**Background**

Parents of small children want a wardrobe for a nursery or a low attic bedroom. It must hold a child's clothes, hanging and folded, and look calm: pale paint with some natural wood. We need a two-door wardrobe, sold flat and put together at home. It sells at a low to middle price, so cost matters in every piece. We plan 4,000 a year, in batches.

**Goals**

- Short clothes hang at two heights, with at least 550 mm free below each. Children's hangers are up to 350 mm wide.
- Folded clothes lie on one surface across the full inside width.
- That surface and the wardrobe's floor each carry 15 kg. Each hanging level carries 10 kg and survives a 250 N tug.
- The surface for folded clothes sags 4 mm at most after years of load.
- Doors open to at least 85°, stay shut by themselves and need less than 40 N to open.
- A handle takes 150 N, downwards or pushed inwards.
- A 27 kg child hanging on the edge of an open door must not tip the wardrobe. The buyer may be asked to fix it to a masonry wall.
- No screw or fitting head shows on the front or sides.

**Constraints**

- At most 950 mm wide, 1,900 mm high and 600 mm out from the wall, handles included.
- Skirting boards are up to 20 mm thick.
- At most 70 kg. Every piece fits a carton of 1,900 x 600 mm.
- Two people assemble it with a cross-head screwdriver and a hammer; only the wall needs a drill.
- Doors clear the floor by at least 50 mm. Gaps beside, between and above them are 8 mm at most.
- Heated rooms; floors are mopped.
- The maker is a panel-furniture factory with sawing, routing, drilling, veneering, edging and spraying. Regular suppliers offer fittings, glass, upholstery, castings, sheet metal, tube, turned parts, extrusions and mouldings.

---

## What the loads ask for

Contents come to 50 kg: 15 on the shelf, 15 on the bottom and 10 on each rail. The hard cases come from children:

- **Tugging clothes:** 250 N at the middle of a rail.
- **Pulling a knob down:** 150 N, 340 mm from the hinge pivot. With the door's own 74 N, the top hinge is pulled by (150 x 340 + 74 x 184) / 1,418 = 46 N.
- **Hanging on an open door:** 27 x 9.81 x 0.37 m = 98 N m about the front feet.

## Arranging 850 mm of width

I settle on 850 x 500 x 1,700 mm. The sides run to the floor and act as feet. A fixed shelf at mid-height ties them together and separates two hanging spaces.

| Choice | Taken | Alternative | Why it loses |
|---|---|---|---|
| Hanging | Two full-width rails, 1,550 mm in all | Centre partition with two half rails | Even at 950 wide it gives about 850 mm of rail, and it cuts the shelf in two |
| Width | 850 | 950, the limit | The same loaded shelf sags 3.9 mm when new, against 2.6 |
| Back | Two halves, 395.5 wide | One sheet, about 792 wide | Does not fit a 600 carton |
| Door | One grooved board | Frame and panel, five pieces | 40,000 door pieces a year, with joints to show through the paint |
| Tipping | Wall straps | Ballast | A margin of 1.5 needs 53 N m more: 11.5 kg even at the very back, which passes 70 kg |

The doors lie between the sides, flush with their front edges. This is a choice of look. Overlay doors would forgive a carcass that is out of square; these need stops and careful adjustment.

## Doors that swing clear and stay shut

Each door is 385 x 1,618 x 16, with gaps of 3 at the side, 6 in the middle, 7 above and 57 below. Three self-closing concealed hinges stand 709 apart, so the tall board is also held at its middle. They open to 95°.

The hinge's effective pivot lies 11.8 from the side and 8.6 in front of the door's back. With edges eased to 1.5 radius, the front corner passes the side with 0.9 to spare. The back corner reaches 19.1 behind the carcass front, so the bottom starts at 20.

The hinge springs press each door against a moulded stop under the top, which overlaps the door by 9. No latch is fitted; whether the springs alone keep the doors shut is to be tested. Knobs and hinges are symmetrical about half height, so one door pattern serves both hands.

## Shelf and rails

The shelf is 782 x 440 x 16. With 150 N of clothes and 40 N of its own weight, held only at its ends, it sags 5 x 190 x 782³ / (384 x 3,000 x 150,187) = 2.6 mm. Creep could double that to 5.2, which is too much. Nailing its rear edge to the back should bring the long-term figure to about 3, still to be tested.

The rails are oval tube, 30 x 15 x 1. A 250 N tug gives 250 x 775 / 4 / 471 mm³ = 103 N/mm², against a yield of 235. Round 15 x 1 tube would reach 335 and bend. Each rail lies loose in two sockets, with 50 above it for hooks and for lifting it out.

## Joints that hide

Fourteen cams with bolts pull the boards together, and fourteen 8 x 30 dowels beside them carry the shear. Every face hole in the sides is blind and bored from inside. The deepest leaves 3 mm of board.

The back slides down grooves in the sides and is fixed with 24 nails, which stop the carcass racking. The nails go 18.4 into the boards. They would break through a 16 cross rail, so it is 22. The bottom uses the same thickness, which adds 1.6 kg low down.

The back is 6 thick. Against 3 mm, it adds 2.9 kg far behind the front feet, worth 14 N m against tipping before the straps are on.

An H-shaped strip joins the halves. Its front flange stands proud of the back, so it comes in two lengths, between the boards. The shelf's height makes both lengths equal.

## Materials and processes

| Piece | Material | Process and what it asks |
|---|---|---|
| Sides, bottom, shelf, cross rail | MDF, 16 or 22 | Routed and bored, edge-bored, painted; face holes from one side, one joint pattern for bottom and shelf |
| Doors | MDF, 16 | Routed on both faces, painted; 90° grooves, eased edges |
| Back halves | MDF, 6 | Sawn and painted; plain rectangles |
| Top | Beech-faced plywood, 18 | Sawn, bored from below, varnished |
| Three lippings | Beech, 3 | Bevelled strip, mitred, varnished and glued on at the factory |
| Back strips | PVC | Extruded and sawn; even 1 mm walls |
| Door stops | ABS | Injection moulded, 8,000 a year; draft, even walls, no undercut |
| Hanging rails | Steel S235 | Stock tube, sawn and chromed |

Bought: hinges, knobs, rail sockets, cams, bolts, dowels, glides, straps, plugs, washers, screws and nails. The 2 mm glides keep the sides' lower edges off a wet floor.

## Building it at home

1. Fit glides, bolts, dowels, sockets and hinge plates to the sides.
2. Join bottom, shelf and cross rail to one side, then add the other; lock the cams.
3. Slide in one back half, add the strips, then slide in the second half.
4. Fit bolts, dowels and stops under the top, lower it on and lock it. Square the carcass and nail the back.
5. Stand it up; drop in the rails.
6. Screw the straps to the wall, lay them taut over the top and screw them down.
7. Fit hinges and knobs to the doors, clip the doors on and set the gaps.

## Check against the brief

| Target | Result | Verdict |
|---|---|---|
| 950 wide, 1,900 high, 600 from wall | 850; 1,707 with strap screws; 538 with knobs and a 20 skirting | Met |
| 70 kg | MDF 52 + top 5 + fittings 2: about 59 kg | Met |
| Carton | Longest piece 1,680 x 488; widest 850 x 500, with its lippings on | Met |
| 550 free below each rail | 652 and 772 | Met |
| 350 hangers | 175 needed; 198 behind the rail axis and 182 in front to the top hinges' arms, which stand 16 out from the sides. Rails 10 further forward would leave only 172 there | Met |
| One surface for folded clothes, full width | Shelf, 782 from side to side | Met |
| Shelf sag 4 | 2.6 new if held only at its ends; nailed to the back, about 3 expected in time | To be tested; if it passes 4, the shelf must be 22 thick, like the bottom |
| 15 kg on shelf and bottom, 10 kg a rail | Joints rely on 11 mm of bolt thread in MDF | To be tested |
| 250 N tug | Tube 103 N/mm²; socket screws 12.5 into the sides | Tube met; screws to be tested |
| Knob, 150 N | 150 x 24 = 3.6 N m. A bare 9 mm stem would dent the door: even spread over half the stem's end it is 3,600 / (9³ / 12) = 59 N/mm², several times what MDF bears. The knob's 24 mm foot brings it to 3,600 / (24³ / 12) = 3.1, against about 10 for MDF's face; the 6.9 left takes 3,000 N of screw tension, more than a hand-tightened M4 gives. Pushed inwards, up to 150 N lands on one door stop and pulls 150 x 16 / 8 / 2 = 150 N on each of its screws | Pressure met; knob on a painted door and stop screws to be tested |
| Door opens 85° | 95° | Met |
| Opening pull under 40 N, stays shut | Depends on the hinge springs | To be tested |
| Door gaps 8, floor 50 | 3, 6 and 7; 57 | Met |
| No heads on front or sides | None | Met |
| Heated rooms | Doors, sides, bottom, shelf and cross rail are all MDF and shrink alike; the plywood top shrinks a little less, which may widen the side and middle gaps by about 1 in all, still within 8 each; a tall door may still bow | Bow to be tested in dry air |
| Mopped floors | The sides' painted lower edges stand 2 clear | To be tested |
| Tools | Screwdriver and hammer, drill for the wall | Met; the hinges are bought with cross-head adjusting screws |
| 27 kg child | 98 N m / 1.7 m = 58 N on the straps, leaving out the wardrobe's own weight; (265 x 376 + 74 x 184) / 1,418 = 80 N on the door's top hinge | To be tested, strapped |
| Low to middle price | Needs the factory's and suppliers' prices at 4,000 a year | Not costed; to be worked out before release |

The main weak spot is tipping if the straps are left off. Empty, with both doors open, the wardrobe resists only 44 kg x 0.28 m less 15 kg x 0.18 m, about 94 N m. The child's 98 N m would tip it, so it fails as a free-standing piece and must be strapped. The supplied plugs suit masonry only. The straps come before the doors, so that the wardrobe is tied to the wall before it has doors to hang on.

The stops hold only the doors' top corners. A push low down moves the door in by up to 4 mm, until it meets the bottom.

design.py (build123d, millimetres) builds the pieces and their assembly, and ends with product, the parts list, where each made piece names the folder of its shop programs. Its other words: bodies: what moves as one, the first standing still; joins: how the copies of a body hold; joints: a tree, each at 0 in the pose drawn; holds_by: the pair that keeps a setting, or hand, or load; stops: copies that meet at the end of a range; order: each copy with the way it comes from, and how far; show: about six seconds of the product at work; carries: the load of its use; yearly: how many are made in a year; spec: the ratings, loads, sizes and flows of such a product.

FILE: design.py
"""Two-door flat-pack nursery wardrobe."""
from math import cos, radians, sin, tan

from build123d import *


# Carcass: x from its middle, y back from the front edges of the sides, z up from the floor
WIDTH, DEPTH, HEIGHT = 850, 500, 1700
BOARD = 16
TOP_T = 18  # beech-faced plywood
LIP_T, LIP_BEVEL = 3, 1  # beech lippings on its front and ends, mitred at the corners
THICK = 22  # bottom and cross rail
OVERHANG_END, OVERHANG_FRONT = 18, 12
EASE = 1.5  # radius on the edges that a hand meets
HALF = WIDTH / 2 - OVERHANG_END - BOARD  # half the inside width
SIDE_W, SIDE_TOP = DEPTH - OVERHANG_FRONT, HEIGHT - TOP_T
BOTTOM_Z, BOTTOM_FRONT = 60, 20  # underside and front edge
CROSS_H = 120  # rear cross rail under the top
CROSS_Z = SIDE_TOP - CROSS_H / 2
SHELF_Z, SHELF_FRONT = (BOTTOM_Z + THICK + SIDE_TOP - CROSS_H - BOARD) / 2, 35  # underside and front edge
GLIDE_L, GLIDE_W, GLIDE_H, GLIDE_PITCH, GLIDE_WEB = 50, 12, 2, 20, 1
GLIDE_IN = GLIDE_L / 2 + 1  # the glides reach to the corners, against tipping

# Back: two halves in grooves of the sides, nailed to bottom, shelf and cross rail
BACK_T, BACK_Y, BACK_PLAY = 6, 475, 1
SLOT_W, SLOT_DEPTH = BACK_T + 1, 6
STRIP_W, STRIP_SLOT, STRIP_WALL, STRIP_PLAY = 14, BACK_T + 0.5, 1, 0.8
STRIP_L = SHELF_Z - BOTTOM_Z - THICK - STRIP_PLAY
BACK_W = HALF + SLOT_DEPTH - BACK_PLAY - STRIP_WALL / 2
BACK_H = SIDE_TOP - BOTTOM_Z - BACK_PLAY
BACK_X = (BACK_W + STRIP_WALL) / 2
NAIL_D, NAIL_L, NAIL_HEAD, NAIL_PITCH, NAILS_A_ROW = 1.4, 25, 3.2, 100, 8

# Doors: one pattern, turned end for end for the other hand
GAP_SIDE, GAP_MIDDLE, GAP_TOP, GAP_FLOOR = 3, 6, 7, 57
DOOR_W, DOOR_H = HALF - GAP_SIDE - GAP_MIDDLE / 2, SIDE_TOP - GAP_TOP - GAP_FLOOR
DOOR_Z = GAP_FLOOR + DOOR_H / 2
FRAME, VEE_W = 60, 2.5  # 90 degree grooves that outline stiles and rails
HINGE_PITCH = DOOR_H / 2 - 100
STOP_X, STOP_L = 40, 38
STOP_W, STOP_H, STOP_WALL, STOP_PITCH, STOP_DRAFT = 16, 16, 2.5, 20, 1
STOP_Y = BOARD + STOP_W / 2 + STOP_H * tan(radians(STOP_DRAFT))

# Stock T-bar knobs with a round foot: an M4 screw and a washer behind the door draw the foot tight on its face
KNOB_IN, KNOB_OUT = 36, 24  # the bar's axis from the meeting edge and from the face
BAR_D, BAR_L, STEM_D, KNOB_CHAMFER = 12, 50, 9, 0.5
FOOT_D, FOOT_T, FOOT_BEVEL = 24, 3, 1  # the foot spreads a pull on the knob, so that it doesn't dent the door
M4, M4_CLEAR, M4_L, M4_TAPPED = 4, 4.5, 25, 12

# Hanging rails of standard 30 x 15 oval tube, in stock U-shaped sockets, with 50 clear above for the hangers' hooks
RAIL_W, RAIL_H, RAIL_WALL, RAIL_Y, RAIL_DROP = 15, 30, 1, 255, 65
RAIL_ZS = [SHELF_Z - RAIL_DROP, SIDE_TOP - RAIL_DROP]
SOCKET_PLATE, SOCKET_WALL, SOCKET_H, SOCKET_PLAY, SOCKET_DRAFT = 2.5, 2.2, 12, 0.3, 2
RAIL_PLAY = 1  # at each end
RAIL_L = 2 * (HALF - SOCKET_PLATE - RAIL_PLAY)

# Stock anti-tip straps, taut and level from the top to the wall, with a screw and a washer at each end
STRAP_X, STRAP_Y, SKIRTING = 300, 440, 20  # the screws in the top; room for a skirting board behind the wardrobe
STRAP_REACH, STRAP_DROP = SIDE_W + SKIRTING - STRAP_Y, 12  # from there to the wall, and down to the wall screw
STRAP_W, STRAP_T, STRAP_END, STRAP_HOLE = 20, 2, 20, 4.5
PAN_D, PAN_H, STRAP_SCREW_L, WALL_SCREW_L = 4.2, 3.5, 16, 38
PLUG_D, PLUG_L, PLUG_BORE = 6, 30, 3
WASHER_D, WASHER_BORE, WASHER_T = 16, 4.3, 1.2
STRAP_GRIP = STRAP_T + WASHER_T

# Joints of the 32 mm cabinet system: a 15 mm cam with a 34 mm bolt, and an 8 x 30 dowel beside it
SYSTEM = 32
CAM_YS = [69, 69 + 11 * SYSTEM]
DOWEL_YS = [CAM_YS[0] + SYSTEM, CAM_YS[1] - SYSTEM]
CAM_D, CAM_H, CAM_B, CAM_TRACK, CAM_OFF, CAM_NECK, CAM_LOCK = 15, 12, 34, 5, 1.1, 4.6, 83
BOLT_OUT, BOLT_HEAD, BOLT_THREAD, BOLT_PITCH, BOLT_IN = 32.4, 6.8, 6.2, 2.2, 11
DOWEL_D, DOWEL_L, DOWEL_IN = 8, 30, 10
SCREW_D, SCREW_L, PLATE_SCREW_L, SCREW_CLEAR = 3.5, 15, 17, 4  # chipboard screws

# Concealed clip-on hinge, 35 mm cup, inset, with the standard 48 and 37 x 32 screw patterns
CUP_D, CUP_DEPTH, CUP_FLANGE, CUP_SHEET, CUP_SCREWS, CUP_OFFSET = 35, 11.5, 62, 1.2, 48, 6
CUP_Z, PLATE_X, PLATE_T, HINGE_HOLE = 26.5, 37, 5, 4.2
RIB_X, RIB_L, PIN_X, PIN_Z, OPEN = 18, 35, -8.6, 11.8, 95

# Bores as (diameter, depth)
CAM_POCKET, BOLT_HOLE, BOLT_BORE = (CAM_D, CAM_H + 0.5), (5, BOLT_IN + 1), (8, 30)
DOWEL_HOLE, DOWEL_BORE = (DOWEL_D, DOWEL_IN + 1), (DOWEL_D, DOWEL_L - DOWEL_IN)
PILOT, STRAP_PILOT, CUP_BORE = (2.5, 13), (3, TOP_T + 0.5), (CUP_D, CUP_DEPTH + 1)

HANDS = (-1, 1)  # left, right
HINGE_XS = [-HINGE_PITCH, 0, HINGE_PITCH]
LEVELS = [BOTTOM_Z + BOARD / 2, SHELF_Z + BOARD / 2]
CROSS_Y = BACK_Y - THICK + BOARD / 2


# Boards lie with the bored face on z = 0. Face holes: (name, size, places); edge holes: (size, places, direction).
# In every board the edge holes lie BOARD / 2 under that face, as the cams need.
def side_holes(hand):
    def joint(ys, rise):
        return [(z, hand * y) for z in LEVELS for y in ys] + [(CROSS_Z + rise, hand * CROSS_Y)]

    plates = [(DOOR_Z + x + k * SYSTEM / 2, hand * (BOARD + PLATE_X)) for x in HINGE_XS for k in HANDS]
    sockets = [(z + rise, hand * RAIL_Y) for z in RAIL_ZS for rise in (0, SYSTEM)]
    face = [("cam pockets", CAM_POCKET, [(SIDE_TOP - CAM_B, hand * y) for y in CAM_YS]),
            ("dowel holes", DOWEL_HOLE, joint(DOWEL_YS, -SYSTEM)),
            ("bolt holes", BOLT_HOLE, joint(CAM_YS, SYSTEM)),
            ("pilots for hinges and sockets", PILOT, plates + sockets[::-1])]
    edge = [(size, [(SIDE_TOP, hand * y) for y in ys], -1) for size, ys in ((BOLT_BORE, CAM_YS), (DOWEL_BORE, DOWEL_YS))]
    return face, edge


def span_holes(cam_ys=CAM_YS, dowel_ys=DOWEL_YS):
    """Of a board that spans between the sides."""
    face = [("cam pockets", CAM_POCKET, [(k * (HALF - CAM_B), y) for k in HANDS for y in cam_ys])]
    edge = [(size, [(k * HALF, y) for y in ys], -k) for k in HANDS for size, ys in ((BOLT_BORE, cam_ys), (DOWEL_BORE, dowel_ys))]
    return face, edge


CROSS_HOLES = span_holes([SYSTEM], [-SYSTEM])
TOP_HOLES = [
    ("dowel holes", DOWEL_HOLE, [(k * (HALF + BOARD / 2), y) for k in HANDS for y in DOWEL_YS]),
    ("bolt holes", BOLT_HOLE, [(k * (HALF + BOARD / 2), y) for k in HANDS for y in CAM_YS]),
    ("pilots for the stops", PILOT, [(k * STOP_X + j * STOP_PITCH / 2, STOP_Y) for k in HANDS for j in HANDS]),
    ("pilots for the straps", STRAP_PILOT, [(k * STRAP_X, STRAP_Y) for k in HANDS])]
DOOR_HOLES = [
    ("hinge cups", CUP_BORE, [(x, CUP_Z - GAP_SIDE) for x in HINGE_XS]),
    ("pilots for the cups", PILOT, [(x + k * CUP_SCREWS / 2, CUP_Z + CUP_OFFSET - GAP_SIDE) for x in HINGE_XS for k in HANDS]),
    ("hole for the knob", (M4_CLEAR, BOARD + 0.5), [(0, DOOR_W - KNOB_IN)])]
VEE_X, VEE_YS = DOOR_H / 2 - FRAME, [FRAME, DOOR_W - FRAME]
UP, DOWN = (Align.CENTER, Align.CENTER, Align.MIN), (Align.CENTER, Align.CENTER, Align.MAX)


def slab(x0, x1, y0, y1, thickness=BOARD):
    with Locations(((x0 + x1) / 2, (y0 + y1) / 2)):
        Box(abs(x1 - x0), abs(y1 - y0), thickness, align=DOWN)


def bore(face, edge=()):
    for _, (d, depth), places in face:
        with Locations(*places):
            Hole(d / 2, depth)
    for (d, depth), places, way in edge:
        with Locations(*[Location((x, y, -BOARD / 2), (0, -90 * way, 0)) for x, y in places]):
            Hole(d / 2, depth)


def side_panel(hand):
    with BuildPart() as side:
        slab(GLIDE_H, SIDE_TOP, 0, hand * SIDE_W)
        fillet(side.edges().filter_by(Axis.X).filter_by_position(Axis.Y, 0, 0), EASE)
        with BuildSketch():  # groove for the back, open at the top
            with Locations((SIDE_TOP, hand * (BACK_Y + SLOT_W / 2))):
                SlotCenterToCenter(2 * (SIDE_TOP - BOTTOM_Z), SLOT_W)
        extrude(amount=-SLOT_DEPTH, mode=Mode.SUBTRACT)
        bore(*side_holes(hand))
    return side.part


def make_left_side():
    return side_panel(-1)


def make_right_side():
    return side_panel(1)


def deck(front, thickness):
    with BuildPart() as board:
        slab(-HALF, HALF, front, BACK_Y, thickness)
        fillet(board.edges().filter_by(Axis.X).group_by(Axis.Y)[0], EASE)
        bore(*span_holes())
    return board.part


def make_bottom():
    return deck(BOTTOM_FRONT, THICK)


def make_shelf():
    return deck(SHELF_FRONT, BOARD)


def make_cross_rail():
    with BuildPart() as rail:
        slab(-HALF, HALF, -CROSS_H / 2, CROSS_H / 2, THICK)
        bore(*CROSS_HOLES)
    return rail.part


def make_top():
    with BuildPart() as top:
        slab(LIP_T - WIDTH / 2, WIDTH / 2 - LIP_T, LIP_T - OVERHANG_FRONT, SIDE_W, TOP_T)
        bore(TOP_HOLES)
    return top.part


def lipping(length, both_mitred):
    """Along x from a front corner of the top; the outer face is y = 0."""
    with BuildPart() as strip:
        with BuildSketch(Plane.YZ) as section:
            Rectangle(LIP_T, TOP_T, align=(Align.MIN, Align.CENTER))
            chamfer(section.vertices().group_by(Axis.X)[0], LIP_BEVEL)
        extrude(amount=length)
        split(bisect_by=Plane((0, 0, 0), z_dir=(1, -1, 0)))
        if both_mitred:
            split(bisect_by=Plane((length, 0, 0), z_dir=(-1, -1, 0)))
    return strip.part


def make_front_lipping():
    return lipping(WIDTH, True)


def make_end_lipping():
    return lipping(DEPTH, False)


def make_door():
    with BuildPart() as door:
        slab(-DOOR_H / 2, DOOR_H / 2, 0, DOOR_W)
        fillet(door.edges().filter_by(Plane.XY), EASE)
        with BuildSketch(Plane.YZ):  # stile grooves, the full height
            with Locations(*[(y, -BOARD) for y in VEE_YS]):
                RegularPolygon(VEE_W / 2, 4)
        extrude(amount=DOOR_H / 2, both=True, mode=Mode.SUBTRACT)
        with BuildSketch(Plane.XZ.offset(-FRAME)):  # rail grooves, between them
            with Locations(*[(k * VEE_X, -BOARD) for k in HANDS]):
                RegularPolygon(VEE_W / 2, 4)
        extrude(amount=VEE_YS[0] - VEE_YS[1], mode=Mode.SUBTRACT)
        bore(DOOR_HOLES)
    return door.part


def make_back():
    with BuildPart() as back:
        slab(0, BACK_H, -BACK_W / 2, BACK_W / 2, BACK_T)
    return back.part


def make_back_strip():
    with BuildPart() as strip:
        with BuildSketch():
            Rectangle(STRIP_W, STRIP_SLOT + 2 * STRIP_WALL)
            with GridLocations(STRIP_W + STRIP_WALL, 0, 2, 1):
                Rectangle(STRIP_W, STRIP_SLOT, mode=Mode.SUBTRACT)
        extrude(amount=STRIP_L)
    return strip.part


def make_hanging_rail():
    with BuildPart() as rail:
        with BuildSketch(Plane.YZ):
            SlotOverall(RAIL_H, RAIL_W, rotation=90)
            offset(amount=-RAIL_WALL, mode=Mode.SUBTRACT)
        extrude(amount=RAIL_L / 2, both=True)
    return rail.part


def make_door_stop():
    with BuildPart() as stop:
        with BuildSketch():
            RectangleRounded(STOP_L, STOP_W, 4)
        extrude(amount=STOP_H, taper=-STOP_DRAFT)
        with BuildSketch(Plane.XY.offset(STOP_WALL)):  # cored out to an even wall
            RectangleRounded(STOP_L - 2 * STOP_WALL, STOP_W - 2 * STOP_WALL, 1.5)
        extrude(amount=STOP_H, taper=-STOP_DRAFT, mode=Mode.SUBTRACT)
        fillet(stop.edges().group_by(Axis.Z)[1], 1)
        with Locations(*[(k * STOP_PITCH / 2, 0, STOP_WALL) for k in HANDS]):
            CounterSinkHole(SCREW_CLEAR / 2, SCREW_D, counter_sink_angle=90)
    return stop.part


# Bought fittings
def make_knob():
    with BuildPart() as knob:
        with Locations((0, 0, -KNOB_OUT)):
            Cylinder(BAR_D / 2, BAR_L, rotation=(0, 90, 0))
        chamfer(knob.edges().filter_by(GeomType.CIRCLE), KNOB_CHAMFER)
        Cylinder(STEM_D / 2, KNOB_OUT, align=DOWN)
        Cone(FOOT_D / 2 - FOOT_BEVEL, FOOT_D / 2, FOOT_T, align=DOWN)
        Hole(M4 / 2, M4_TAPPED)
    return knob.part


def make_rail_socket():
    """The origin is on the rail's axis; y is up."""
    inner = RAIL_W + 2 * SOCKET_PLAY
    low = (inner - RAIL_H) / 2  # centre of the U
    with BuildPart() as socket:
        with BuildSketch():
            SlotCenterPoint((0, (low + SYSTEM) / 2), (0, SYSTEM), inner + 2 * SOCKET_WALL + 1)
        extrude(amount=SOCKET_H, taper=SOCKET_DRAFT)
        with BuildSketch(Plane.XY.offset(SOCKET_PLATE)):  # seat of the rail
            SlotCenterPoint((0, (low + SYSTEM) / 2), (0, SYSTEM), inner)
        extrude(amount=SOCKET_H, taper=-SOCKET_DRAFT, mode=Mode.SUBTRACT)
        fillet(socket.edges().group_by(Axis.Z)[1], 0.4)
        with BuildSketch(Plane.YZ):  # the walls slope down to the plate, and guide the rail in
            Polygon((0, SOCKET_H), (RAIL_H / 3, SOCKET_PLATE), (2 * SYSTEM, SOCKET_PLATE), (2 * SYSTEM, SOCKET_H), align=None)
        extrude(amount=inner, both=True, mode=Mode.SUBTRACT)
        with Locations((0, 0, SOCKET_PLATE), (0, SYSTEM, SOCKET_PLATE)):
            CounterSinkHole(SCREW_CLEAR / 2, SCREW_D, counter_sink_angle=90)
    return socket.part


def make_wall_strap():
    """As fitted: the origin is on the top, at its screw; the far end is turned down the wall."""
    with BuildPart() as strap:
        with BuildSketch(Plane.YZ):
            with BuildLine():
                fold = STRAP_REACH - STRAP_T / 2
                FilletPolyline((-STRAP_END, STRAP_T / 2), (fold, STRAP_T / 2), (fold, -STRAP_DROP - STRAP_END), radius=STRAP_T)
            trace(line_width=STRAP_T)
        extrude(amount=STRAP_W / 2, both=True)
        with Locations((0, 0, 0), Location((0, STRAP_REACH, -STRAP_DROP), (90, 0, 0))):
            Hole(STRAP_HOLE / 2)
    return strap.part


def make_wall_plug():
    with BuildPart() as plug:
        Cylinder(PLUG_D / 2, PLUG_L, align=DOWN)
        chamfer(plug.edges().sort_by(Axis.Z)[0], 1)
        Hole(PLUG_BORE / 2)
    return plug.part


def tee(play):
    """Section of the plate's rib, on which the arm slides."""
    Rectangle(6 + play, 4, align=(Align.CENTER, Align.MIN))
    with Locations((0, 3)):
        Rectangle(10 + play, 2 + play)


def make_hinge_plate():
    """The side's inner face is z = 0 and the door's back x = 0, as for arm and cup."""
    with BuildPart() as plate:
        with BuildSketch():
            with Locations((PLATE_X, 0)):
                SlotOverall(SYSTEM + 14, 14, rotation=90)
                Rectangle(38, 16)
        extrude(amount=PLATE_T)
        with Locations(*[(PLATE_X, k * SYSTEM / 2, PLATE_T) for k in HANDS]):
            CounterSinkHole(HINGE_HOLE / 2, SCREW_D, counter_sink_angle=90)
        with BuildSketch(Plane((RIB_X, 0, PLATE_T), (0, 1, 0), (1, 0, 0))):
            tee(0)
        extrude(amount=RIB_L)
    return plate.part


def make_hinge_arm():
    rim = PIN_Z - (CUP_Z - CUP_D / 2 - CUP_SHEET)
    neck = PIN_Z + (CUP_SHEET - PIN_X) * sin(radians(OPEN)) - rim * cos(radians(OPEN))  # the open cup's rim stops on it
    catch, roof = RIB_X + RIB_L, PLATE_T + 4.05
    with BuildPart() as arm:
        with Locations((PLATE_X - 3, 0, PLATE_T)):
            Box(46, 13, 10, align=UP)
        fillet(arm.edges().filter_by(Axis.X).group_by(Axis.Z)[-1], 1.5)
        with Locations((RIB_X, 0, PLATE_T + 10), (RIB_X + 10, 0, PLATE_T + 10)):  # adjusting screws
            Cylinder(3.2, 1.6)
            Box(5, 1, 1.6, mode=Mode.SUBTRACT)
            Box(1, 5, 1.6, mode=Mode.SUBTRACT)
        with BuildSketch(Plane((RIB_X, 0, PLATE_T), (0, 1, 0), (1, 0, 0))):
            tee(0.1)
        extrude(amount=2 * RIB_L, mode=Mode.SUBTRACT)
        with Locations((catch, 0, PLATE_T)):
            Box(40, 6, 10, align=UP, mode=Mode.SUBTRACT)
        with BuildSketch(Plane.XZ):  # spring clip that drops behind the rib
            Polygon((catch - 20, roof), (catch, roof), (catch, roof - 0.5), (catch + 4, roof), (catch + 4, roof + 0.6),
                    (catch - 20, roof + 0.6), align=None)
        extrude(amount=2.5, both=True)
        with BuildSketch(Plane.XZ):  # cranked neck
            Polygon((PIN_X - 2.1, neck), (3, neck), (12, 8), (12, 15), (5, neck + 5), (PIN_X - 2.1, neck + 5), align=None)
            with Locations((PIN_X - 1.35, PIN_Z + 6)):
                Rectangle(1.5, 12)
            with Locations((PIN_X, PIN_Z)):
                Circle(1.5)
                Circle(1.03, mode=Mode.SUBTRACT)
        extrude(amount=3.8, both=True)
    return arm.part


def make_hinge_cup():
    with BuildPart() as cup:
        with BuildSketch(Plane.YZ):  # flange
            with Locations((0, CUP_Z)):
                Circle(CUP_D / 2 + CUP_SHEET)
            with Locations((0, CUP_Z + CUP_OFFSET)):
                SlotOverall(CUP_FLANGE, 13)
                with GridLocations(CUP_SCREWS, 0, 2, 1):
                    Circle(HINGE_HOLE / 2, mode=Mode.SUBTRACT)
        extrude(amount=CUP_SHEET)
        with Locations(Location((CUP_SHEET, 0, CUP_Z), (0, 90, 0))):
            Cylinder(CUP_D / 2 - 0.2, CUP_DEPTH + CUP_SHEET, align=DOWN)
            Hole(CUP_D / 2 - 0.7, CUP_DEPTH + 0.7)
        with Locations(Location((PIN_X, 0, PIN_Z), (90, 0, 0))):
            Cylinder(1, 14.8)
    return cup.part


def make_cam():
    with BuildPart() as cam:
        Cylinder(CAM_D / 2 - 0.1, CAM_H, align=DOWN)
        with Locations((CAM_OFF, 0, -3)):  # off-centre track that draws the bolt's head in
            Cylinder(CAM_TRACK, CAM_H, align=DOWN, mode=Mode.SUBTRACT)
        with BuildSketch(Plane.XZ):  # slot for the bolt's neck
            with Locations((CAM_D / 2, -BOARD / 2)):
                Rectangle(CAM_D / 2, CAM_NECK)
        revolve(axis=Axis.Z, revolution_arc=200, mode=Mode.SUBTRACT)
        with BuildSketch(Plane.YZ):  # mouth, open below
            with Locations((0, -CAM_H)):
                SlotCenterToCenter(2 * CAM_H - BOARD, BOLT_HEAD + 0.6, rotation=90)
        extrude(amount=CAM_D, mode=Mode.SUBTRACT)
        cross_recess(7.5, 2.2)
    return cam.part


def turned(outline, recess=0):
    """A fastener from its (r, z) outline, tip first."""
    with BuildPart() as part:
        with BuildSketch(Plane.XZ):
            Polygon((0, outline[0][1]), *outline, (0, outline[-1][1]), align=None)
        revolve(axis=Axis.Z)
        if recess:
            with Locations((0, 0, outline[-1][1])):
                cross_recess(recess, 1.4)
    return part.part


def cross_recess(length, depth):
    for angle in (0, 90):
        Box(length, 1, depth, rotation=(0, 0, angle), align=DOWN, mode=Mode.SUBTRACT)


def make_cam_bolt():
    r, head, under = BOLT_THREAD / 2, BOLT_HEAD / 2, BOLT_OUT - 2.5
    return turned([(2, -BOLT_IN), (r, 2 - BOLT_IN), (r, 0), (3.75, 0), (3.75, 1.5), (3, 1.5), (3, under - 5), (2, under - 4),
                   (2, under), (head, under + 0.5), (head, BOLT_OUT - 0.8), (head - 0.8, BOLT_OUT)], 4)


def make_dowel():
    with BuildPart() as dowel:
        Cylinder(DOWEL_D / 2, DOWEL_L)
        chamfer(dowel.edges().filter_by(GeomType.CIRCLE), 1)
        with PolarLocations(DOWEL_D / 2, 16, start_angle=360 / 32):  # flutes
            Cylinder(0.4, DOWEL_L, mode=Mode.SUBTRACT)
    return dowel.part


def make_screw(length):
    r = SCREW_D / 2
    return turned([(0.15, -length), (r, 4.2 - length), (r, -r), (SCREW_D, 0)], 3.5)


def make_pan_screw(length):
    r = PAN_D / 2
    return turned([(0.4, -length), (r, 3.4 - length), (r, 0), (4, 0), (4, 2), (2.6, PAN_H)], 4)


def make_knob_screw():
    return turned([(1.55, -M4_L), (M4 / 2, 0.5 - M4_L), (M4 / 2, 0), (4, 0), (4, 1.4), (2.45, 3.1)], 4)

def make_washer():
    with BuildPart() as washer:
        Cylinder(WASHER_D / 2, WASHER_T, align=UP)
        Hole(WASHER_BORE / 2)
    return washer.part


def make_nail():
    r, tip = NAIL_D / 2, 0.6 - NAIL_L
    return turned([(0.1, tip), (r, tip + 2), (r, 0), (NAIL_HEAD / 2, 0), (NAIL_HEAD / 2, 0.6)])

def make_glide():
    with BuildPart() as glide:
        with BuildSketch():
            RectangleRounded(GLIDE_L, GLIDE_W, 2)
        extrude(amount=GLIDE_H)
        with Locations(*[(k * GLIDE_PITCH / 2, 0, GLIDE_H) for k in HANDS]):  # the nails' heads lie clear of the floor
            CounterBoreHole(NAIL_D / 2 + 0.1, NAIL_HEAD / 2 + 0.2, GLIDE_H - GLIDE_WEB)
    return glide.part


# Places
X, Y, Z = Vector(1, 0, 0), Vector(0, 1, 0), Vector(0, 0, 1)


def at(origin, x_dir, z_dir):
    return Plane(origin, x_dir=x_dir, z_dir=z_dir).location


def joints(ys, rise):
    """z points along the bolt or dowel, x to the face with the cam: five on each side, then four under the top."""
    places = []
    for k in HANDS:
        places += [at((k * HALF, y, z), -Z, -k * X) for z in LEVELS for y in ys]
        places += [at((k * HALF, CROSS_Y, CROSS_Z + rise), -Y, -k * X)]
    return places + [at((k * (HALF + BOARD / 2), y, SIDE_TOP), -k * X, -Z) for k in HANDS for y in ys]


SIDES = [at((k * HALF, 0, 0), Z, -k * X) for k in HANDS]
DOORS = [at((k * (HALF - GAP_SIDE), BOARD, DOOR_Z), -k * Z, Y) for k in HANDS]
HINGES = [at((k * HALF, BOARD, DOOR_Z + x), Y, -k * X) for k in HANDS for x in HINGE_XS]
KNOBS = [door * Pos(0, DOOR_W - KNOB_IN, -BOARD) for door in DOORS]
BOLTS, DOWELS = joints(CAM_YS, SYSTEM), joints(DOWEL_YS, -SYSTEM)
CAMS = [bolt * Pos(BOARD / 2, 0, CAM_B) * Rot(0, 90, 0) * Rot(0, 0, -CAM_LOCK) for bolt in BOLTS]
SOCKETS = [at((k * HALF, RAIL_Y, z), -k * Y, -k * X) for k in HANDS for z in RAIL_ZS]
STOPS = [at((k * STOP_X, STOP_Y, SIDE_TOP), -X, -Z) for k in HANDS]
CORNERS = [(k * WIDTH / 2, -OVERHANG_FRONT, HEIGHT - TOP_T / 2) for k in HANDS]
STRAPS = [Pos(k * STRAP_X, STRAP_Y, HEIGHT) for k in HANDS]
ANCHORS = [strap * at((0, STRAP_REACH, -STRAP_DROP), X, -Y) for strap in STRAPS]
GLIDES = [at((k * (HALF + BOARD / 2), y, GLIDE_H), Y, -Z) for k in HANDS for y in (GLIDE_IN, SIDE_W - GLIDE_IN)]
NAILS = [at(((i - (NAILS_A_ROW - 1) / 2) * NAIL_PITCH, BACK_Y + BACK_T, z), X, Y)
         for z in (BOTTOM_Z + THICK / 2, SHELF_Z + BOARD / 2, SIDE_TOP - CROSS_H + BOARD) for i in range(NAILS_A_ROW)]
CUP_HEAD = CUP_SHEET + SCREW_D - HINGE_HOLE / 2  # the screw's cone seats on the rim of the flange's hole

if __name__ == "__main__":
    door, back, strip, rail, socket = make_door(), make_back(), make_back_strip(), make_hanging_rail(), make_rail_socket()
    stop, knob, strap, plug, end_lipping = make_door_stop(), make_knob(), make_wall_strap(), make_wall_plug(), make_end_lipping()
    arm, cup, cam, bolt, dowel = make_hinge_arm(), make_hinge_cup(), make_cam(), make_cam_bolt(), make_dowel()
    screw, plate_screw, knob_screw = make_screw(SCREW_L), make_screw(PLATE_SCREW_L), make_knob_screw()
    strap_screw, wall_screw = make_pan_screw(STRAP_SCREW_L), make_pan_screw(WALL_SCREW_L)
    plate, washer, nail, glide = make_hinge_plate(), make_washer(), make_nail(), make_glide()
    assembly = Compound(children=[
        SIDES[0] * make_left_side(),  # Left side-1
        SIDES[1] * make_right_side(),  # Right side-1
        at((0, 0, SIDE_TOP), -X, -Z) * make_top(),  # Top-1
        Pos(CORNERS[0]) * make_front_lipping(),  # Front lipping-1
        *[at(corner, Y, k * Z) * end_lipping for k, corner in zip(HANDS, CORNERS)],  # End lipping
        at((0, 0, BOTTOM_Z), -X, -Z) * make_bottom(),  # Bottom-1
        at((0, 0, SHELF_Z), -X, -Z) * make_shelf(),  # Shelf-1
        at((0, BACK_Y - THICK, CROSS_Z), X, -Y) * make_cross_rail(),  # Cross rail-1
        *[at((k * BACK_X, BACK_Y + BACK_T, BOTTOM_Z), Z, Y) * back for k in HANDS],  # Back
        *[Pos(0, BACK_Y + BACK_T / 2, z) * strip for z in (BOTTOM_Z + THICK, SHELF_Z + BOARD)],  # Back strip
        *[place * door for place in DOORS],  # Door
        *[place * knob for place in KNOBS],  # Knob
        *[place * Pos(0, 0, BOARD) * washer for place in KNOBS],  # Knob washer
        *[place * Pos(0, 0, BOARD + WASHER_T) * knob_screw for place in KNOBS],  # Knob screw
        *[place * plate for place in HINGES],  # Hinge plate
        *[place * arm for place in HINGES],  # Hinge arm
        *[place * cup for place in HINGES],  # Hinge cup
        *[place * Pos(PLATE_X, k * SYSTEM / 2, PLATE_T) * plate_screw for place in HINGES for k in HANDS],  # Plate screw
        *[place * at((CUP_HEAD, k * CUP_SCREWS / 2, CUP_Z + CUP_OFFSET), Y, X) * screw for place in HINGES for k in HANDS],  # Cup screw
        *[place * stop for place in STOPS],  # Door stop
        *[place * Pos(k * STOP_PITCH / 2, 0, STOP_WALL) * screw for place in STOPS for k in HANDS],  # Stop screw
        *[Pos(0, RAIL_Y, z) * rail for z in RAIL_ZS],  # Hanging rail
        *[place * socket for place in SOCKETS],  # Rail socket
        *[place * Pos(0, y, SOCKET_PLATE) * screw for place in SOCKETS for y in (0, SYSTEM)],  # Socket screw
        *[place * cam for place in CAMS],  # Cam
        *[place * bolt for place in BOLTS],  # Cam bolt
        *[place * Pos(0, 0, DOWEL_L / 2 - DOWEL_IN) * dowel for place in DOWELS],  # Dowel
        *[place * nail for place in NAILS],  # Nail
        *[place * glide for place in GLIDES],  # Glide
        *[place * Pos(k * GLIDE_PITCH / 2, 0, GLIDE_WEB) * nail for place in GLIDES for k in HANDS],  # Glide nail
        *[place * strap for place in STRAPS],  # Wall strap
        *[place * Pos(0, 0, STRAP_T) * washer for place in STRAPS + ANCHORS],  # Washer
        *[place * Pos(0, 0, STRAP_GRIP) * strap_screw for place in STRAPS],  # Strap screw
        *[place * Pos(0, 0, STRAP_GRIP) * wall_screw for place in ANCHORS],  # Wall screw
        *[place * plug for place in ANCHORS],  # Wall plug
    ])


def copies(name, count, batch=0):
    """The names of one batch of so many copies."""
    return [f"{name}-{batch * count + i + 1}" for i in range(count)]


def put(names, way, travel=40):
    return {"put": names, "from": list(way), "travel": travel}


def lock(first, last):
    """Each cam drops over its bolt's head and is turned clockwise."""
    return [put([f"Cam-{i + 1}"], Plane(CAMS[i]).z_dir)
            | {"turn": {"at": list(CAMS[i].position), "axis": list(Plane(CAMS[i]).z_dir), "angle": CAM_LOCK}} for i in range(first, last)]


def side_steps(name, i):
    inward = -HANDS[i] * X
    return [{"put": [name]}, put(copies("Glide", 2, i), -Z), put(copies("Glide nail", 4, i), -Z),
            put(copies("Cam bolt", 5, i) + copies("Dowel", 5, i), inward),
            put(copies("Rail socket", 2, i) + copies("Hinge plate", 3, i), inward),
            put(copies("Socket screw", 4, i) + copies("Plate screw", 6, i), inward)]


def door_steps(name, i):
    steps = [{"put": copies("Door", 1, i)},
             *[put(list(pair), Y) for pair in zip(copies("Hinge cup", 3, i), copies("Hinge arm", 3, i))],
             put(copies("Cup screw", 6, i), Y), put(copies("Knob", 1, i), -Y),
             put(copies("Knob washer", 1, i), Y), put(copies("Knob screw", 1, i), Y, 50)]
    return [{"group": name, "steps": steps}, put(["@" + name], -Y, 100)]


def strap_steps(name, i):
    """The strap is screwed to the wall first, then pulled taut over the top."""
    steps = [{"put": copies("Wall plug", 1, i)}, put(copies("Wall strap", 1, i), -Y),
             put(copies("Washer", 1, i + 2), -Y), put(copies("Wall screw", 1, i), -Y, 50)]
    return [{"group": name, "steps": steps}, put(["@" + name], Z), put(copies("Washer", 1, i), Z), put(copies("Strap screw", 1, i), Z)]


CREAM, LEAVES, LIPPINGS = "#e3d8c8 paint", ["left door", "right door"], ["Front lipping-1", *copies("End lipping", 2)]
HINGE = {"bought": "clip-on concealed hinge, 35 mm cup, inset, self-closing, 95 deg, cross-head adjusting screws",
         "material": "mild steel", "finish": "nickel-plated steel"}
product = {
    "name": "Two-door nursery wardrobe",
    "yearly": 4000,
    "pieces": {
        **{name: {"folder": name.lower().replace(" ", "_"), "material": "MDF", "finish": CREAM}
           for name in ("Left side", "Right side", "Bottom", "Shelf", "Cross rail", "Back", "Door")},
        "Top": {"folder": "top", "material": "plywood", "finish": "beech"},
        "Front lipping": {"folder": "front_lipping", "material": "beech", "finish": "beech"},
        "End lipping": {"folder": "end_lipping", "material": "beech", "finish": "beech"},
        "Back strip": {"folder": "back_strip", "material": "PVC", "finish": "#e3d8c8 plastic"},
        "Door stop": {"folder": "door_stop", "material": "ABS", "finish": "white plastic"},
        "Hanging rail": {"folder": "hanging_rail", "material": "mild steel S235", "finish": "chrome"},
        "Rail socket": {"bought": "wardrobe rail end support for 30 x 15 oval tube, two screws at 32", "material": "zinc",
                        "finish": "nickel", "grams": 26},
        "Knob": {"bought": "T-bar cabinet knob 50 x 12 with round foot 24, M4, brass-plated zinc", "material": "zinc", "finish": "brass", "grams": 51,
                 "threads": [{"male": False, "d": M4, "pitch": 0.7, "from": [0, 0, 0], "to": [0, 0, -M4_TAPPED]}]},
        "Wall strap": {"bought": "furniture anti-tip strap, 20 mm polyester webbing, doubled and sewn, heat-sealed ends and holes",
                       "material": "fabric", "finish": "white fabric", "grams": 4},
        "Wall plug": {"bought": "nylon wall plug 6 x 30", "material": "PA6", "finish": "grey plastic", "grams": 0.7},
        "Hinge plate": HINGE | {"bought": "cruciform mounting plate 37 x 32 for a clip-on hinge", "grams": 16},
        "Hinge arm": HINGE | {"grams": 32},
        "Hinge cup": HINGE | {"grams": 19},
        "Cam": {"bought": "cabinet cam fitting 15 x 12, board 16, for bolt 24 or 34, zinc", "material": "zinc", "finish": "zinc", "grams": 7},
        "Cam bolt": {"bought": "cam connector bolt 34, wood thread, 5 mm hole, for 15 mm cam", "material": "zinc steel",
                     "finish": "zinc steel", "grams": 8.7,
                     "threads": [{"male": True, "d": BOLT_THREAD, "pitch": -BOLT_PITCH, "from": [0, 0, 0], "to": [0, 0, -BOLT_IN]}]},
        "Dowel": {"bought": "wood dowel 8 x 30, beech, fluted", "material": "beech", "finish": "beech", "grams": 1},
        **{name: {"bought": "nail 1.4 x 25, flat head 3.2, steel", "material": "mild steel wire", "finish": "bright steel", "grams": 0.3}
           for name in ("Nail", "Glide nail")},
        "Glide": {"bought": "furniture glide pad 50 x 12 x 2, two holes", "material": "HDPE", "finish": "white plastic", "grams": 1.1},
        **{name: {"bought": "large or penny washer M4, 16 x 1.2, zinc steel", "material": "mild steel", "finish": "zinc steel", "grams": 1.8}
           for name in ("Washer", "Knob washer")},
        **{name: {"bought": f"WOOD {SCREW_D}x{SCREW_L}"} for name in ("Cup screw", "Stop screw", "Socket screw")},
        "Plate screw": {"bought": f"WOOD {SCREW_D}x{PLATE_SCREW_L}"},
        "Knob screw": {"bought": f"ISO7045 M{M4}x{M4_L}"},
        "Strap screw": {"bought": f"TAPPING {PAN_D}x{STRAP_SCREW_L}"},
        "Wall screw": {"bought": f"TAPPING {PAN_D}x{WALL_SCREW_L}"},
    },
    "bodies": {"carcass": ["Left side-1"],
               **{leaf: [f"{name}-{i + 1}" for name in ("Door", "Knob", "Knob washer", "Knob screw")]
                  + copies("Hinge cup", 3, i) + copies("Cup screw", 6, i) for i, leaf in enumerate(LEAVES)}},
    "joins": [[f"Hanging rail-{i % 2 + 1}", name, "rests"] for i, name in enumerate(copies("Rail socket", 4))]
    + [[arm, plate, "snap"] for arm, plate in zip(copies("Hinge arm", 6), copies("Hinge plate", 6))]
    + [[name, "Top-1", "glue"] for name in LIPPINGS],
    "joints": [{"name": leaf, "type": "hinge", "on": "carcass", "moves": leaf, "range": [0, OPEN],
                "at": [k * (HALF - PIN_Z), BOARD + PIN_X, DOOR_Z], "axis": [0, 0, k],
                "holds_by": [f"Hinge arm-{3 * i + 2}", f"Hinge cup-{3 * i + 2}"]} for i, (k, leaf) in enumerate(zip(HANDS, LEAVES))],
    "stops": [{"joint": leaf, "at": 0, "between": [f"Door-{i + 1}", f"Door stop-{i + 1}"]} for i, leaf in enumerate(LEAVES)]
    + [{"joint": leaf, "at": OPEN, "between": [f"Hinge cup-{3 * i + 2}", f"Hinge arm-{3 * i + 2}"]} for i, leaf in enumerate(LEAVES)],
    "order": [
        *side_steps("Left side-1", 0),
        put(["Bottom-1", "Shelf-1", "Cross rail-1"], X), *lock(0, 5),
        {"group": "right side", "steps": side_steps("Right side-1", 1)}, put(["@right side"], X), *lock(5, 10),
        put(["Back-1"], Z, HEIGHT), put(copies("Back strip", 2), X), put(["Back-2"], Z, HEIGHT),
        {"group": "top", "steps": [{"put": ["Top-1"]}, put(LIPPINGS[:1], -Y), put(LIPPINGS[1:2], -X), put(LIPPINGS[2:], X),
                                   put(copies("Cam bolt", 14)[10:] + copies("Dowel", 14)[10:], -Z),
                                   put(copies("Door stop", 2), -Z), put(copies("Stop screw", 4), -Z)]},
        put(["@top"], Z), *lock(10, 14),
        put(copies("Nail", len(NAILS)), Y),
        {"put": copies("Hanging rail", 2), "path": [[0, 0, RAIL_H], [0, -60, 0], [0, 0, -RAIL_H], [0, -DEPTH, 0]]},
        *strap_steps("left strap", 0), *strap_steps("right strap", 1),
        *door_steps(LEAVES[0], 0), *door_steps(LEAVES[1], 1),
    ],
    "show": [{"move": {"right door": OPEN}, "seconds": 1.5}, {"move": {"left door": OPEN}, "seconds": 1.5},
             {"move": {"left door": 0}, "seconds": 1.5}, {"move": {"right door": 0}, "seconds": 1.5}],
    "carries": [{"on": ["Shelf-1"], "newtons": 150}, {"on": ["Bottom-1"], "newtons": 150},
                {"on": ["Hanging rail-1"], "newtons": 100}, {"on": ["Hanging rail-2"], "newtons": 100}],
    "spec": {"size": [WIDTH, BAR_D / 2 + KNOB_OUT + SIDE_W + SKIRTING + WALL_SCREW_L - STRAP_GRIP, HEIGHT + STRAP_GRIP + PAN_H], "grams": 60000,
             "loads": [{"on": "Knob-1", "newtons": 150, "way": [0, 0, -1]}, {"on": "Knob-2", "newtons": 150, "way": [0, 1, 0]},
                       {"on": "Hanging rail-1", "newtons": 250, "way": [0, 0, -1]}]},
}
